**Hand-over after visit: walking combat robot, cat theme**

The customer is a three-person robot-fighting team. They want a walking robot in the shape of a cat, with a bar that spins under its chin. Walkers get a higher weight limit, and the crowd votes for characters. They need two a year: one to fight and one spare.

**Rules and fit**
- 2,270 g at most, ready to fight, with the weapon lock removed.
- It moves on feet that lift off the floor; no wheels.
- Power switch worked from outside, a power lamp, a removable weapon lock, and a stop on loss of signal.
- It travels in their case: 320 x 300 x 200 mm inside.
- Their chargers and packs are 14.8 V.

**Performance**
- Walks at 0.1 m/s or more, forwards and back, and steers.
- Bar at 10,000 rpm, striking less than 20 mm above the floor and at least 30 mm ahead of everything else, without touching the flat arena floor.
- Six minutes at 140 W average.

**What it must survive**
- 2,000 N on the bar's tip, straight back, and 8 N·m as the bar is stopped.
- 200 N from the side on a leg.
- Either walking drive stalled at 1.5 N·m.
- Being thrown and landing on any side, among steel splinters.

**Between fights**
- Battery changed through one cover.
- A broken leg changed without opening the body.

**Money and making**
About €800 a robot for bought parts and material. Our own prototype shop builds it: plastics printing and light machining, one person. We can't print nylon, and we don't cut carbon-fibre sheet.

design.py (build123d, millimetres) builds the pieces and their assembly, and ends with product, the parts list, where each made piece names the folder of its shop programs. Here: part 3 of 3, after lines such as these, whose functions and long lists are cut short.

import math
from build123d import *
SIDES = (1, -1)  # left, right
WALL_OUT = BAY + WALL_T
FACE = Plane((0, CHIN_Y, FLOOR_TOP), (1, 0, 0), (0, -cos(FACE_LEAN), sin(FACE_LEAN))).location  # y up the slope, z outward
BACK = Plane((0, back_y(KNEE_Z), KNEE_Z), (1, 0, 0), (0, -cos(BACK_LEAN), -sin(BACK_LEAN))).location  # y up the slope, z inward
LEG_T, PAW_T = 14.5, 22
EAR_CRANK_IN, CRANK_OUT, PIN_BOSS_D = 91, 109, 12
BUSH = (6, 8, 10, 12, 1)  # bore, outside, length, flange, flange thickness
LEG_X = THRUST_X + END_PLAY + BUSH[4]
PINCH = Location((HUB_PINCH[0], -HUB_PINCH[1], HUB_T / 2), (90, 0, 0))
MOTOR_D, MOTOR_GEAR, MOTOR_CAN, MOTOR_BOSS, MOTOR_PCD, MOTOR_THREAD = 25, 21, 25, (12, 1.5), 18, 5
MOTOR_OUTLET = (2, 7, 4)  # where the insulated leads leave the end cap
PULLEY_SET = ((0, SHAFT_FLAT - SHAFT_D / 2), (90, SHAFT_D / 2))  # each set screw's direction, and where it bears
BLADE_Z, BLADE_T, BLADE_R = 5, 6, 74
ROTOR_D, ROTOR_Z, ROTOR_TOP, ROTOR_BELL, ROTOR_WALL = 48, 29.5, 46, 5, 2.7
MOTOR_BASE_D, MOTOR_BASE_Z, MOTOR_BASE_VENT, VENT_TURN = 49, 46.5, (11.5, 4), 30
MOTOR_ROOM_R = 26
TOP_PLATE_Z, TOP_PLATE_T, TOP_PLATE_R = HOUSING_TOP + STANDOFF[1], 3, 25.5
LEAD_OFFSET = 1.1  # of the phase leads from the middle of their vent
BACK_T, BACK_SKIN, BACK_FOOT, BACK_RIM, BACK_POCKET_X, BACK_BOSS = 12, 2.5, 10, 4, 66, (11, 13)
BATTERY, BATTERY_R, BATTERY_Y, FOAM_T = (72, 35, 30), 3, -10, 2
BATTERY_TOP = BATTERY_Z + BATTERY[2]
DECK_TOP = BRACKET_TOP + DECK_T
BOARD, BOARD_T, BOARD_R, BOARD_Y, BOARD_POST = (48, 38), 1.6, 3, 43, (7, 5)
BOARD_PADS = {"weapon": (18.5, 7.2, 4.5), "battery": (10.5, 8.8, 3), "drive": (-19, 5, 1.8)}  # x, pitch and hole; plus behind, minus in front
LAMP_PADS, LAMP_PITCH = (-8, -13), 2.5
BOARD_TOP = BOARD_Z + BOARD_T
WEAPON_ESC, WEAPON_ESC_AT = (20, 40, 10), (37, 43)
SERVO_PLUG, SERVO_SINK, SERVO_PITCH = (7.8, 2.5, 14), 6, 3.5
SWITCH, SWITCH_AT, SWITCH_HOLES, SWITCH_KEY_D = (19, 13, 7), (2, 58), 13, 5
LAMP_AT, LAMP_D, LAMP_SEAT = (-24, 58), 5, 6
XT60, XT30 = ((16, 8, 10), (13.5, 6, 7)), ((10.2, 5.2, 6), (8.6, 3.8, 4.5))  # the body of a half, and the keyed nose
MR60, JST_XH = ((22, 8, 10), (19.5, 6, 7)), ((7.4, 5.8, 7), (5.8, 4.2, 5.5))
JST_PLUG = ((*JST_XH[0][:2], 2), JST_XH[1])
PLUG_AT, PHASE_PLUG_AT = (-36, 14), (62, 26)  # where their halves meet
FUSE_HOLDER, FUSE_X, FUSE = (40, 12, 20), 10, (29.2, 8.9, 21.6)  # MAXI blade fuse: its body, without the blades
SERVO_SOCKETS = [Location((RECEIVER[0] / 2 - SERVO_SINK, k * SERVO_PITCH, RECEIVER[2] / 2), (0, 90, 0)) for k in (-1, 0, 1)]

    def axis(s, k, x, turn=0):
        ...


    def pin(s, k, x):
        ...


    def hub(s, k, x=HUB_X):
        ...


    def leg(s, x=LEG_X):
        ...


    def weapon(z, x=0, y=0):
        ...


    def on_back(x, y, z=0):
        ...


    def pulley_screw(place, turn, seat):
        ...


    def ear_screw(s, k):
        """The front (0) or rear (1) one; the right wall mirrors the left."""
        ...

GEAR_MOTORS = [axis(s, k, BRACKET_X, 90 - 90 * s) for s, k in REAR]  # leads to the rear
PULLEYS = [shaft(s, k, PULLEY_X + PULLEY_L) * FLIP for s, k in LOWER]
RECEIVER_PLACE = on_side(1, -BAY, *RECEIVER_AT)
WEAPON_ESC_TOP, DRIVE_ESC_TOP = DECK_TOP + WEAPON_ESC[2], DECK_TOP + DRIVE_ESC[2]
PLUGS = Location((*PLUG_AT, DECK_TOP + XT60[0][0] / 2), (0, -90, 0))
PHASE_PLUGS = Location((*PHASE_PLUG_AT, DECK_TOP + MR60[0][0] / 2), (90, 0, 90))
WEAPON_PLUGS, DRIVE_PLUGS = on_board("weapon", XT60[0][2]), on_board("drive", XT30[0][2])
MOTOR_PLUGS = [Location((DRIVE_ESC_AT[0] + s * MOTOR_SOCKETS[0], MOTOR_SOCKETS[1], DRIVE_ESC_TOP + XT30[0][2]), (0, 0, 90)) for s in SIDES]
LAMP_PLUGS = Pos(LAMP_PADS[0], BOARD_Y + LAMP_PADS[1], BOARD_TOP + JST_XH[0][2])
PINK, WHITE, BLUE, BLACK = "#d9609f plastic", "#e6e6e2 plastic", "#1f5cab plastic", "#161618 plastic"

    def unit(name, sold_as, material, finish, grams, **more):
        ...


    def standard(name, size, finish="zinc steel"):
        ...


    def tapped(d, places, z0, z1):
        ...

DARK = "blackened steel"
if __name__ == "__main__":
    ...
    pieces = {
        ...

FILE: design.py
        **unit("Lamp socket", "JST XH header, 2 poles, upright, 3 A", "PA6", WHITE, 0.2),
        **unit("Lamp plug", "JST XH plug, 2 poles, 3 A", "PA6", WHITE, 0.2),
        **unit("Servo plug", "servo plug, 3 poles, keyed, 3 A", "PA6", BLACK, 0.3),
        **unit("Fuse holder", "in-line holder for a MAXI blade fuse, 80 A", "PA6", BLACK, 14),
        **unit("Fuse", "MAXI blade fuse 60 A, 32 V", "PA6", "#2a5fb0 plastic", 5.7),
        **unit("Plug tie", "cable tie 2.5 x 100", "PA6", BLACK, 0.2, flexible=True),
        **unit("Fuse tie", "cable tie 2.5 x 100", "PA6", BLACK, 0.2, flexible=True),
        **unit("Phase tie", "cable tie 2.5 x 100", "PA6", BLACK, 0.2, flexible=True),
        **unit("Weapon controller", "brushless speed controller 60 A, 3 to 6 cells, with signal-loss and low-voltage cut-off and settable current limit", "FR4", "#b3202a plastic", 24),
        **unit("Drive controller", "two-channel brushed speed controller 2 x 10 A with mixing, 5 V 1 A regulator", "FR4", "#20509a plastic", 12),
        **unit("Receiver", "radio receiver 2.4 GHz, 4 channels, 5 V, with failsafe", "ABS", BLACK, 5),
        **unit("Power switch", "screw-operated power switch 60 A, 3/32 inch key", "PA6", WHITE, 4, threads=tapped(2, [(s * SWITCH_HOLES / 2, 0) for s in SIDES], 0, 5)),
        **standard("Power lamp", "LED 5", "#d02020 plastic"),
        **standard("Pulley set screw, thread lock", "ISO4026 M3x4", DARK),
        **standard("Shaft clip", "DIN6799 5", DARK),
        **standard("Dowel", "ISO2338 4x28", "steel"),
        **standard("Ear axle", "ISO4762 M4x35", DARK),
        **standard("Nut washer", "ISO7089 M4"),
        **standard("Axle nut", "ISO10511 M4"),
        **standard("Thrust washer", "ISO7089 M6"),
        **standard("Pin screw, thread lock", "ISO7380 M3x8"),
        **standard("Pin nut", "ISO10511 M3"),
        **standard("Floor screw", "TAPPING 2.9x13"),
        **standard("Wall screw", "WOOD 3x16"),  # a countersunk screw for plastics
        **standard("Tray screw", "WOOD 3x12"),  # a countersunk screw for plastics
        **standard("Bracket screw, thread lock", "ISO10642 M3x10", DARK),
        **standard("Plate screw", "TAPPING 2.9x13", DARK),
        **standard("Small plate screw", "TAPPING 2.2x9.5"),
        **standard("Pad screw", "WOOD 3x20"),  # a countersunk screw for plastics
        **standard("Ear screw", "WOOD 3.5x30"),  # a countersunk screw for plastics
        **standard("Face bolt", "ISO4762 M4x25", DARK),
        **standard("Face nut", "ISO10511 M4", DARK),
        **standard("Back bolt, nylon patch", "ISO4762 M4x14", DARK),
        **standard("Insert M4", "INSERT M4x8", "brass"),
        **standard("Insert M3", "INSERT M3x4", "brass"),
        **standard("Lid screw, nylon patch", "ISO7045 M3x6"),
        **standard("Chin screw, nylon patch", "ISO7380 M3x8"),
        **standard("Backing screw", "TAPPING 2.2x6.5"),
        **standard("Eye screw, nylon patch", "ISO7380 M2.5x8", DARK),
        **standard("Eye nut", "ISO4032 M2.5"),
        **standard("Skid screw", "ISO4762 M4x16", DARK),
        **standard("Skid nut", "ISO10511 M4"),
        **standard("Gearbox screw, thread lock", "ISO10642 M2x10", DARK),
        **standard("Pinch screw, thread lock", "ISO4762 M3x12"),
        **standard("Crank screw, nylon patch", "ISO4762 M4x14", DARK),
        **standard("Weapon foot screw, thread lock", "ISO10642 M3x8", DARK),
        **standard("Standoff foot screw, thread lock", "ISO10642 M4x12", DARK),
        **standard("Standoff screw, thread lock", "ISO7380 M4x10", DARK),
        **standard("Motor screw, thread lock", "ISO7380 M4x8", DARK),
        **standard("Hub screw, thread lock", "ISO4762 M3x12", DARK),
        **standard("Blade screw, thread lock", "ISO10642 M4x12", DARK),
        **standard("Deck screw, nylon patch", "ISO7380 M3x8", DARK),
        **standard("Board screw", "TAPPING 2.9x9.5"),
        **standard("Switch screw, nylon patch", "ISO4762 M2x6", DARK),
    }

    # ---- Bodies, joints and joins
    def named(name, *numbers):
        return [f"{name}-{n}" for n in numbers]

    def nth(name, n, each):
        """The nth set of so many copies."""
        return named(name, *range(each * (n - 1) + 1, each * n + 1))

    def bearing(name, n):
        return [f"{name} inner-{n}", f"{name} outer-{n}"]

    HANDS = [(1, "left", 1), (-1, "right", 2)]  # side, its name, its number
    PAIRS = [("Battery", 1), ("Weapon supply", 1), ("Drive supply", 1), ("Phase", 1), ("Lamp", 1), ("Motor", 1), ("Motor", 2)]
    X, Y, Z = Vector(1, 0, 0), Vector(0, 1, 0), Vector(0, 0, 1)
    bodies, joints, loops, couples, drives = {"frame": ["Floor plate-1"]}, [], [], [], []

    joins = [
        ["Mouth-1", "Face frame-1", "glue"], ["Power lamp-1", "Back panel-1", "glue"],
        *[[name, "Deck-1", "glue"] for name in ("Weapon controller-1", "Drive controller-1", "Battery socket-1", "Fuse holder-1", "Phase socket-1")],  # foam tape
        ["Receiver-1", "Right wall-1", "glue"],  # foam tape
        *[[f"{tie} tie-1", name, "tie"] for tie, held in (("Plug", "Battery socket-1"), ("Fuse", "Fuse holder-1"), ("Phase", "Phase socket-1")) for name in (held, "Deck-1")],
        *[[f"{name} socket-1", "Power board-1", "solder"] for name in ("Weapon supply", "Drive supply", "Lamp")],
        *[[name, "Drive controller-1", "solder"] for name in nth("Motor socket", 1, 2)],
        *[[f"{name} plug-{n}", f"{name} socket-{n}", "press"] for name, n in PAIRS],  # held by their sprung contacts
        ["Fuse-1", "Fuse holder-1", "press"], *[[name, "Receiver-1", "press"] for name in nth("Servo plug", 1, 3)],  # likewise
        ["Battery pad-1", "Battery tray-1", "glue"], ["Vent mesh-1", "Floor plate-1", "glue"],
        ["Battery strap-1", "Battery-1", "tie"], ["Battery strap-1", "Battery tray-1", "tie"],  # shut by hook and loop
        ["Weapon bearing inner-1", "Weapon hub-1", "press"],
        *[[name, "Face frame-1", "press"] for name in named("Insert M3", 1, 2, 5, 6)],  # knurled, and melted in
        *[[name, "Back panel-1", "press"] for name in named("Insert M3", 3, 4) + nth("Insert M4", 1, 4)],  # likewise melted in
    ]

    def hinge(name, on, moves, place, way=X):
        joints.append({"name": name, "type": "hinge", "on": on, "moves": moves, "at": place.position, "axis": way})

    for s, side, n in HANDS:
        front, rear, ear, leg_name = 2 * n - 1, 2 * n, 4 + n, f"{side.title()} leg-1"
        for c, where, shaft_name in ((front, "front", f"Front shaft-{n}"), (rear, "rear", f"Gearbox shaft-{n}")):
            turning = ("Pulley", "Shaft bearing inner", "Pinch screw, thread lock", "Lower crank", "Lower crank pin", "Thrust washer", "Pin washer", "Pin screw, thread lock")
            bodies[f"{side} {where} crank"] = [shaft_name, f"{where.title()} clamping hub-{n}", *[f"{name}-{c}" for name in turning]]
            bodies[f"{side} {where} crank"] += nth("Crank screw, nylon patch", c, 4) + nth("Pulley set screw, thread lock", c, 2)
            joins += [[f"{where.title()} clamping hub-{n}", shaft_name, "clamp"], [f"Shaft bearing outer-{c}", f"Bearing plate-{c}", "press"], [f"Lower crank pin-{c}", f"Lower crank-{c}", "press"]]
        bodies[f"{side} front crank"] += [f"Shaft clip-{n}", f"Bracket bearing inner-{n}"]
        bodies[f"{side} ear crank"] = [f"Ear crank-{n}", f"Ear bush-{n}", f"Ear crank pin-{n}", f"Thrust washer-{ear}", f"Pin washer-{ear}", f"Pin nut-{n}"]
        bodies[f"{side} leg"] = [leg_name, f"Sole-{n}", *named("Leg bush", front, rear, ear)]
        joins += [[f"Shaft clip-{n}", f"Front shaft-{n}", "snap"], [f"Battery buffer-{n}", f"Drive bracket-{n}", "glue"], [f"Sole-{n}", leg_name, "glue"], *[[name, leg_name, "press"] for name in named("Leg bush", front, rear, ear)]]
        joins += [[name, f"Drive bracket-{n}", "press"] for name in nth("Dowel", n, 2) + [f"Bracket bearing outer-{n}"]]
        joins += [[f"Ear bush-{n}", f"Ear crank-{n}", "press"], [f"Ear crank pin-{n}", f"Ear crank-{n}", "press"], [f"Ear sleeve-{n}", f"Ear panel-{n}", "press"]]
        hinge(f"{side} drive", "frame", f"{side} rear crank", axis(s, 1, WALL_OUT))
        hinge(f"{side} front axle", "frame", f"{side} front crank", axis(s, 0, WALL_OUT))
        hinge(f"{side} ear axle", "frame", f"{side} ear crank", axis(s, 2, EAR_CRANK_IN + BUSH[2] / 2))
        hinge(f"{side} rear pin", f"{side} rear crank", f"{side} leg", pin(s, 1, LEG_X + BUSH[2] / 2))
        loops += [{"between": [f"{side} leg", f"{side} {where} crank"], "at": pin(s, k, LEG_X + BUSH[2] / 2).position, "axis": X} for k, where in ((0, "front"), (2, "ear"))]
        couples.append({"follows": f"{side} front axle", "drive": f"{side} drive", "between": named("Pulley", front, rear), "belt": f"Belt-{n}"})
        drives.append({"joint": f"{side} drive", "by": [f"Drive gearbox-{n}", f"Gearbox shaft-{n}"], "rated": 0.7, "peak": 1.5, "speed": 300 * 6})
    bodies["weapon"] = ["Blade-1", "Weapon hub-1", "Weapon motor rotor-1", "Weapon bearing inner-1", *nth("Blade screw, thread lock", 1, 4), *nth("Hub screw, thread lock", 1, 4)]
    hinge("weapon", "frame", "weapon", weapon(ROTOR_Z), Z)
    drives.append({"joint": "weapon", "by": ["Weapon motor stator-1", "Weapon motor rotor-1"], "rated": 0.3, "peak": 0.5, "speed": 10000 * 6})

    # ---- Order of assembly
    def first(name):
        return {"put": [name]}

    def put(what, way, travel=40):
        return {"put": [what] if isinstance(what, str) else what, "from": way, "travel": travel}

    def group(name, steps, way, travel):
        return [{"group": name, "steps": steps}, put("@" + name, way, travel)]

    def along(place):
        return (place * Pos(0, 0, 1)).position - place.position

    order = [
        first("Floor plate-1"),
        put(nth("Rear skid", 1, 2), -Z), put(nth("Skid screw", 1, 2), -Z), put(nth("Skid nut", 1, 2), Z),
        put("Vent mesh-1", Z), put("Battery tray-1", Z), put(nth("Tray screw", 1, 4), -Z), put("Battery pad-1", Z),
        *group("weapon", [  # built and run on the bench; the motor's screws are tightened last, once its hub has centred it
            first("Bearing housing-1"), put(nth("Standoff", 1, 4), Z), put(nth("Standoff foot screw, thread lock", 1, 4), -Z), put("Weapon cradle-1", Z),
            *group("spindle", [
                first("Weapon hub-1"), put(bearing("Weapon bearing", 1), -Z),
                put(["Weapon motor base-1", "Weapon motor stator-1", "Weapon motor rotor-1"], Z), put(nth("Hub screw, thread lock", 1, 4), -Z),
            ], Z, 60),
            put("Motor plate-1", Z), put(nth("Standoff screw, thread lock", 1, 4), Z), put(nth("Motor screw, thread lock", 1, 4), Z),
        ], Z, 30),
        put(nth("Weapon foot screw, thread lock", 1, 4), -Z),
    ]
    for s, side, n in HANDS:
        out, lower = X * s, (2 * n - 1, 2 * n)
        order += group(f"{side} drive", [
            first(f"Drive bracket-{n}"), put(bearing("Bracket bearing", n), -out), put(nth("Dowel", n, 2), out),
            put([f"Drive gearbox-{n}", f"Drive motor-{n}", f"Gearbox shaft-{n}"], -out, 70), put(nth("Gearbox screw, thread lock", n, 4), out),
            *group(f"{side} front shaft", [first(f"Front shaft-{n}"), put(f"Shaft clip-{n}", -Y * s, 15)], -out, 70),
            # the endless belt is looped over both pulleys, and the three slide on together
            *group(f"{side} belt", [first(f"Pulley-{lower[0]}"), {"put": [f"Belt-{n}"], "in_place": "wound"}, {"put": [f"Pulley-{lower[1]}"], "path": [[0, -25, 0], [50 * s, 0, 0]]}], out, 55),
            *[put(f"Pulley set screw, thread lock-{2 * c - 1 + k}", along(pulley_screw(PULLEYS[c - 1], *at)), 10) for c in lower for k, at in enumerate(PULLEY_SET)],
            put(f"Battery buffer-{n}", -out),
        ], Z, 60)
        order.append(put(nth("Bracket screw, thread lock", n, 2), -Z))
    order += [
        *group("electrics", [
            first("Deck-1"),
            *group("board", [first("Power board-1"), put(["Weapon supply socket-1", "Drive supply socket-1", "Lamp socket-1"], Z)], Z, 30), put(nth("Board screw", 1, 4), Z),
            *group("drive controller", [first("Drive controller-1"), put(nth("Motor socket", 1, 2), Z)], Z, 30),
            put(["Weapon controller-1", "Battery socket-1", "Fuse holder-1", "Phase socket-1"], Z),
            {"put": ["Plug tie-1", "Fuse tie-1", "Phase tie-1"], "in_place": "tied"}, put(["Fuse-1", "Weapon supply plug-1", "Drive supply plug-1"], Z),
        ], Z, 40),
        put(nth("Deck screw, nylon patch", 1, 4), Z), put(nth("Motor plug", 1, 2), Z, 15), put("Phase plug-1", -Y, 15),
    ]
    for s, side, n in HANDS:
        out, lower = X * s, (2 * n - 1, 2 * n)
        order += group(f"{side} side", [
            first(f"{side.title()} wall-1"), *group(f"{side} ear panel", [first(f"Ear panel-{n}"), put(f"Ear sleeve-{n}", out)], out, 30),
            *[put(f"Ear screw-{2 * n - 1 + k}", along(ear_screw(s, k))) for k in (0, 1)],
            put(f"Front pad-{n}", out), put(nth("Pad screw", n, 2), out), *([put("Receiver-1", X)] if s < 0 else []),
            put(f"Ear axle-{n}", -out, 50), put(f"Axle washer-{n}", out),
            *group(f"{side} ear crank", [first(f"Ear crank-{n}"), put(f"Ear bush-{n}", -out), put(f"Ear crank pin-{n}", -out, 60)], out, 40),
            put(f"Nut washer-{n}", out), put(f"Axle nut-{n}", out),
        ], out, 50)
        order.append(put(nth("Wall screw", n, 3), -Z))
        for c in lower:
            order += group(f"plate {c}", [first(f"Bearing plate-{c}"), put(bearing("Shaft bearing", c), out)], out, 30)
            order.append(put(nth("Plate screw", c, 4) + nth("Small plate screw", c, 2), out))
    order += [
        *group("back", [
            first("Back panel-1"), put(named("Insert M3", 3, 4), Z), put(nth("Insert M4", 1, 2), X), put(nth("Insert M4", 2, 2), -X),
            put("Power lamp-1", along(BACK)),
        ], Y, 70),
        {"put": ["Power switch-1"], "path": [[0, -29.5, 0], [0, 0, 60]]}, put(nth("Switch screw, nylon patch", 1, 2), -along(BACK)),  # it hangs on the harness until now
        put(nth("Back bolt, nylon patch", 1, 2), X), put(nth("Back bolt, nylon patch", 2, 2), -X), put(nth("Floor screw", 1, 2), -Z),
        put("Lamp plug-1", Z, 10), put(nth("Servo plug", 1, 3), Y, 10),
        *group("face", [
            first("Face frame-1"), put(named("Insert M3", 1, 2), Z), put(named("Insert M3", 5, 6), -Z), put("Mouth-1", along(FACE)),
            *group("eyes", [
                first("Eye backing-1"), put(nth("Eye", 1, 2), along(FACE)), put(nth("Pupil", 1, 2), along(FACE)),
                put(nth("Eye screw, nylon patch", 1, 2), along(FACE)), put(nth("Eye nut", 1, 2), -along(FACE)),
            ], -along(FACE), 30),
            put(nth("Backing screw", 1, 3), -along(FACE)),
        ], along(FACE), 60),
        put(nth("Face nut", 1, 4), along(FACE), 20), put(nth("Face bolt", 1, 2), X), put(nth("Face bolt", 2, 2), -X),
        put(nth("Chin washer", 1, 2), -Z), put(nth("Chin screw, nylon patch", 1, 2), -Z),
    ]
    for s, side, n in HANDS:
        out, lower = X * s, (2 * n - 1, 2 * n)
        pins = (*lower, 4 + n)
        for c, where in zip(lower, ("Front", "Rear")):
            order += group(f"crank {c}", [
                first(f"Lower crank-{c}"), put(f"Lower crank pin-{c}", -out), put(f"{where} clamping hub-{n}", -out), put(nth("Crank screw, nylon patch", c, 4), out),
            ], out, 30)
            order.append(put(f"Pinch screw, thread lock-{c}", along(hub(s, c - lower[0]) * PINCH), 20))  # run in loosely here, and drawn tight once the leg hangs
        order += [
            put(named("Thrust washer", *pins), out),
            *group(f"{side} leg", [first(f"{side.title()} leg-1"), put(named("Leg bush", *pins), -out), put(f"Sole-{n}", -Z)], out, 40),
            put(named("Pin washer", *pins), out), put(named("Pin screw, thread lock", *lower), out), put(f"Pin nut-{n}", out),
        ]
    order += [
        put("Blade-1", -Z), put(nth("Blade screw, thread lock", 1, 4), -Z),
        put("Battery-1", Z, 110), {"put": ["Battery strap-1"], "in_place": "threaded"}, {"put": ["Battery plug-1"], "path": [[-8, 0, 0], [0, 0, 70]]},
        {"put": ["Lid-1"], "path": [[0, 0, 5], [0, -130, 0]]}, put(nth("Lid washer", 1, 4), Z), put(nth("Lid screw, nylon patch", 1, 4), Z),
        put(["Weapon lock pin-1", "Weapon lock ring-1"], Y),
    ]

    # ---- Wiring
    # 14.8 V rail: 4S battery (1.0 Ah, 75 A) > XT60 > 60 A slow fuse and power switch in the plus lead > power board, 14 AWG silicone wire;
    #   10 A on average, 50 A for the 0.8 s of a spin-up, 60 A with all three motors stalled. The pack has no protection board of its own.
    #   Weapon motor: 60 A brushless controller, set to draw at most 42 A, on the board's XT60 (J2); three 16 AWG phase leads through the cradle's notch
    #     and along the left wall to an MR60, clear of the battery's way.
    #   Left and right gear motors (4 A rated, 9 A peak): 20 AWG leads with an XT30 each, on one 10 A channel each of the drive controller,
    #     which hangs on the board's XT30 (J3) by 18 AWG.
    #   Power lamp: 6 mA through the board's resistor and a JST XH plug.
    # 5 V rail: the drive controller's regulator (1 A) feeds the receiver alone. Servo plugs take channels 1 and 2 to the drive controller, and 3 to
    #   the weapon controller, whose regulator is left open. The switch cuts every drive; on loss of signal all three stop. Braking is electrical.
    cables = []

    def wire(d, colour, start, leaves, via, end, arrives):
        points = [Vector(p) for p in (start, *via, end)]
        ways = [Vector(leaves), *[((b - a).normalized() + (c - b).normalized()).normalized() for a, b, c in zip(points, points[1:], points[2:])], Vector(arrives)]
        cables.append({"d": d, "finish": f"{colour} rubber", "through": [["frame", p, w] for p, w in zip(points, ways)]})

    def board_pad(pole):
        x, pitch, hole = BOARD_PADS["battery"]
        return x, BOARD_Y + pole * pitch / 2, BOARD_TOP

    def switch_tag(s):
        return on_back(SWITCH_AT[0] + s * SWITCH_HOLES / 2, SWITCH_AT[1], BACK_SKIN + SWITCH[2] + 3).position

    def cup(pair, kind, end, across):
        """Where a lead leaves a plug pair: at its loose (1) or its fixed (-1) half."""
        return (pair * Pos(across, 0, end * kind[0][2])).position

    def phase_way(radius, k):
        return (weapon(TOP_PLATE_Z - 2) * Rot(0, 0, VENT_TURN) * Pos(radius, LEAD_OFFSET + k * (PHASE + 0.05))).position

    HEAVY, PHASE, MEDIUM, LIGHT, SIGNAL, POLES = 3.5, 3, 2.3, 1.8, 1.2, ((1, "red"), (-1, "black"))
    XT60_POLE, XT30_POLE, MR60_POLE = BOARD_PADS["weapon"][1] / 2, BOARD_PADS["drive"][1] / 2, 6.6
    fuse_in, fuse_out = (Vector(FUSE_X + s * FUSE_HOLDER[0] / 2, PLUG_AT[1], cup(PLUGS, XT60, -1, XT60_POLE).Z) for s in (-1, 1))
    wire(HEAVY, "red", cup(PLUGS, XT60, -1, XT60_POLE), X, [], fuse_in, X)
    wire(HEAVY, "red", fuse_out, X, [(46, 20, 74), (40, 31, 88), (4, 33, 86)], switch_tag(-1), -along(BACK))
    wire(HEAVY, "red", switch_tag(1), along(BACK), [(9, 45, 84), (10, 43, 76)], board_pad(1), -Z)
    wire(HEAVY, "black", cup(PLUGS, XT60, -1, -XT60_POLE), X, [(-14, 18, 63), (-12, 32, 90), (-2, 38, 94), (9, 40, 87)], board_pad(-1), -Z)
    BATTERY_LEADS = {1: [(-42, -15, 76), (-58, -8, 80), (-61, 7, 72)], -1: [(-42, -15, 70), (-58, -7, 71), (-60, 7, 63)]}
    MOTOR_LEADS = {  # by side and pole: from the end caps, up behind the deck
        (1, 1): [(-1, 64, 47), (-20, 63, 79), (-28, 60, 80)], (1, -1): [(2, 64, 45), (-16, 59, 76), (-26, 55, 81)],
        (-1, 1): [(-27, 62, 43), (-58, 67, 73), (-50, 62, 82)], (-1, -1): [(-41, 65, 49), (-58, 62, 74), (-49, 57, 82)],
    }
    for pole, colour in POLES:
        wire(HEAVY, colour, (-32, BATTERY_Y + 3 * pole, BATTERY_TOP), Z, BATTERY_LEADS[pole], cup(PLUGS, XT60, 1, pole * XT60_POLE), X)
        start = cup(WEAPON_PLUGS, XT60, 1, pole * XT60_POLE)
        wire(HEAVY, colour, start, Z, [(24, BOARD_Y + 5 * pole, 91), (36, BOARD_Y + 6 * pole, 93), (45, BOARD_Y + 6 * pole, 84)], (43, start.Y, WEAPON_ESC_TOP), -Z)
        start = cup(DRIVE_PLUGS, XT30, 1, pole * XT30_POLE)
        wire(MEDIUM, colour, start, Z, [(-25, start.Y, 81), (-36, start.Y, 79)], (-39, start.Y, DRIVE_ESC_TOP), -Z)
        wire(SIGNAL, colour, cup(LAMP_PLUGS, JST_PLUG, 1, -pole * LAMP_PITCH / 2), Z, [(-14 - pole, 37, 77), (-21 - pole, 46, 85)],
             on_back(LAMP_AT[0] - pole * LAMP_PITCH / 2, LAMP_AT[1], LAMP_SEAT + 5).position, -along(BACK))
        for s, motor, pair in zip(SIDES, GEAR_MOTORS, MOTOR_PLUGS):
            start = (motor * Pos(MOTOR_D / 2 + MOTOR_OUTLET[0] / 2, pole * LIGHT, 3 - MOTOR_GEAR - MOTOR_CAN)).position
            wire(LIGHT, colour, start, Y, MOTOR_LEADS[s, pole], cup(pair, XT30, 1, pole * XT30_POLE), -Z)
    for k, colour, via in ((-1, "black", (57, 47, 58)), (0, "yellow", (55, 52, 59)), (1, "blue", (57, 55, 61))):
        plug, socket = (cup(PHASE_PLUGS, MR60, end, k * MR60_POLE) for end in (1, -1))
        wire(PHASE, colour, phase_way(MOTOR_BASE_D / 2 - 9.5, k), phase_way(1, k) - phase_way(0, k), [phase_way(MOTOR_ROOM_R + 14, k), (59 - 2 * k, -24, 54 + 3 * k), (plug.X, -2, plug.Z - 1)], plug, Y)
        wire(PHASE, colour, socket, Y, [via], (WEAPON_ESC_AT[0] + WEAPON_ESC[0] / 2, 55 + 4 * k, DECK_TOP + WEAPON_ESC[2] / 2), -X)
    for socket, colour, via, end in zip(SERVO_SOCKETS, ("white", "orange", "white"), ([(-56, 30, 84)], [(-55, 34, 88)], [(-55, 30, 98), (-3, 26, 90), (32, 27, 75)]),
                                        ((-43, 33, DRIVE_ESC_TOP), (-43, 36, DRIVE_ESC_TOP), (40, 28, WEAPON_ESC_TOP))):
        wire(SIGNAL, colour, (RECEIVER_PLACE * socket * Pos(0, 0, SERVO_PLUG[2])).position, Y, via, end, -Z)

    product = {
        "name": "Walking combat robot with a spinning bar (Pawsitively Hissterical)",
        "yearly": 2,  # the one that fights, and its spare
        "pieces": pieces,
        "bodies": bodies,
        "joins": joins,
        "joints": joints,
        "loops": loops,
        "couples": couples,
        "drives": drives,
        "tools": [{"on": "Blade-1", "at": weapon(BLADE_Z + BLADE_T / 2, 0, -BLADE_R).position, "payload_kg": 0}],
        "beside": ["Weapon lock pin-1", "Weapon lock ring-1"],
        "balances": True,  # it walks
        "cables": cables,
        "order": order,
        "show": [
            {"move": {"weapon": -720}, "seconds": 1.2},
            {"move": {"left drive": 720, "right drive": 720, "weapon": -3600}, "seconds": 3, "steady": True},
            {"move": {"left drive": 1080, "right drive": 360, "weapon": -5400}, "seconds": 1.8, "steady": True},
        ],
        "spec": {
            "grams": 2080,  # an estimate; its class allows 2270, and this one weighs about 2260 with its wires, and without its lock
            "volts": 14.8, "watts": 140, "run_hours": 0.1, "rpm": 10000,
            "loads": [  # both drives stalled; a blow on the blade, and the torque with which it stops the motor's bell; a ram from the side
                *[{"joint": f"{side} drive", "newton_metres": 1.5} for s, side, n in HANDS],
                {"on": "Blade-1", "newtons": 2000, "way": Y, "at": weapon(BLADE_Z + BLADE_T / 2, 0, -BLADE_R).position},
                {"joint": "weapon", "newton_metres": 8},
                {"on": "Left leg-1", "newtons": 200, "way": -X, "at": leg(1, LEG_X + LEG_T).position},
            ],
        },
    }
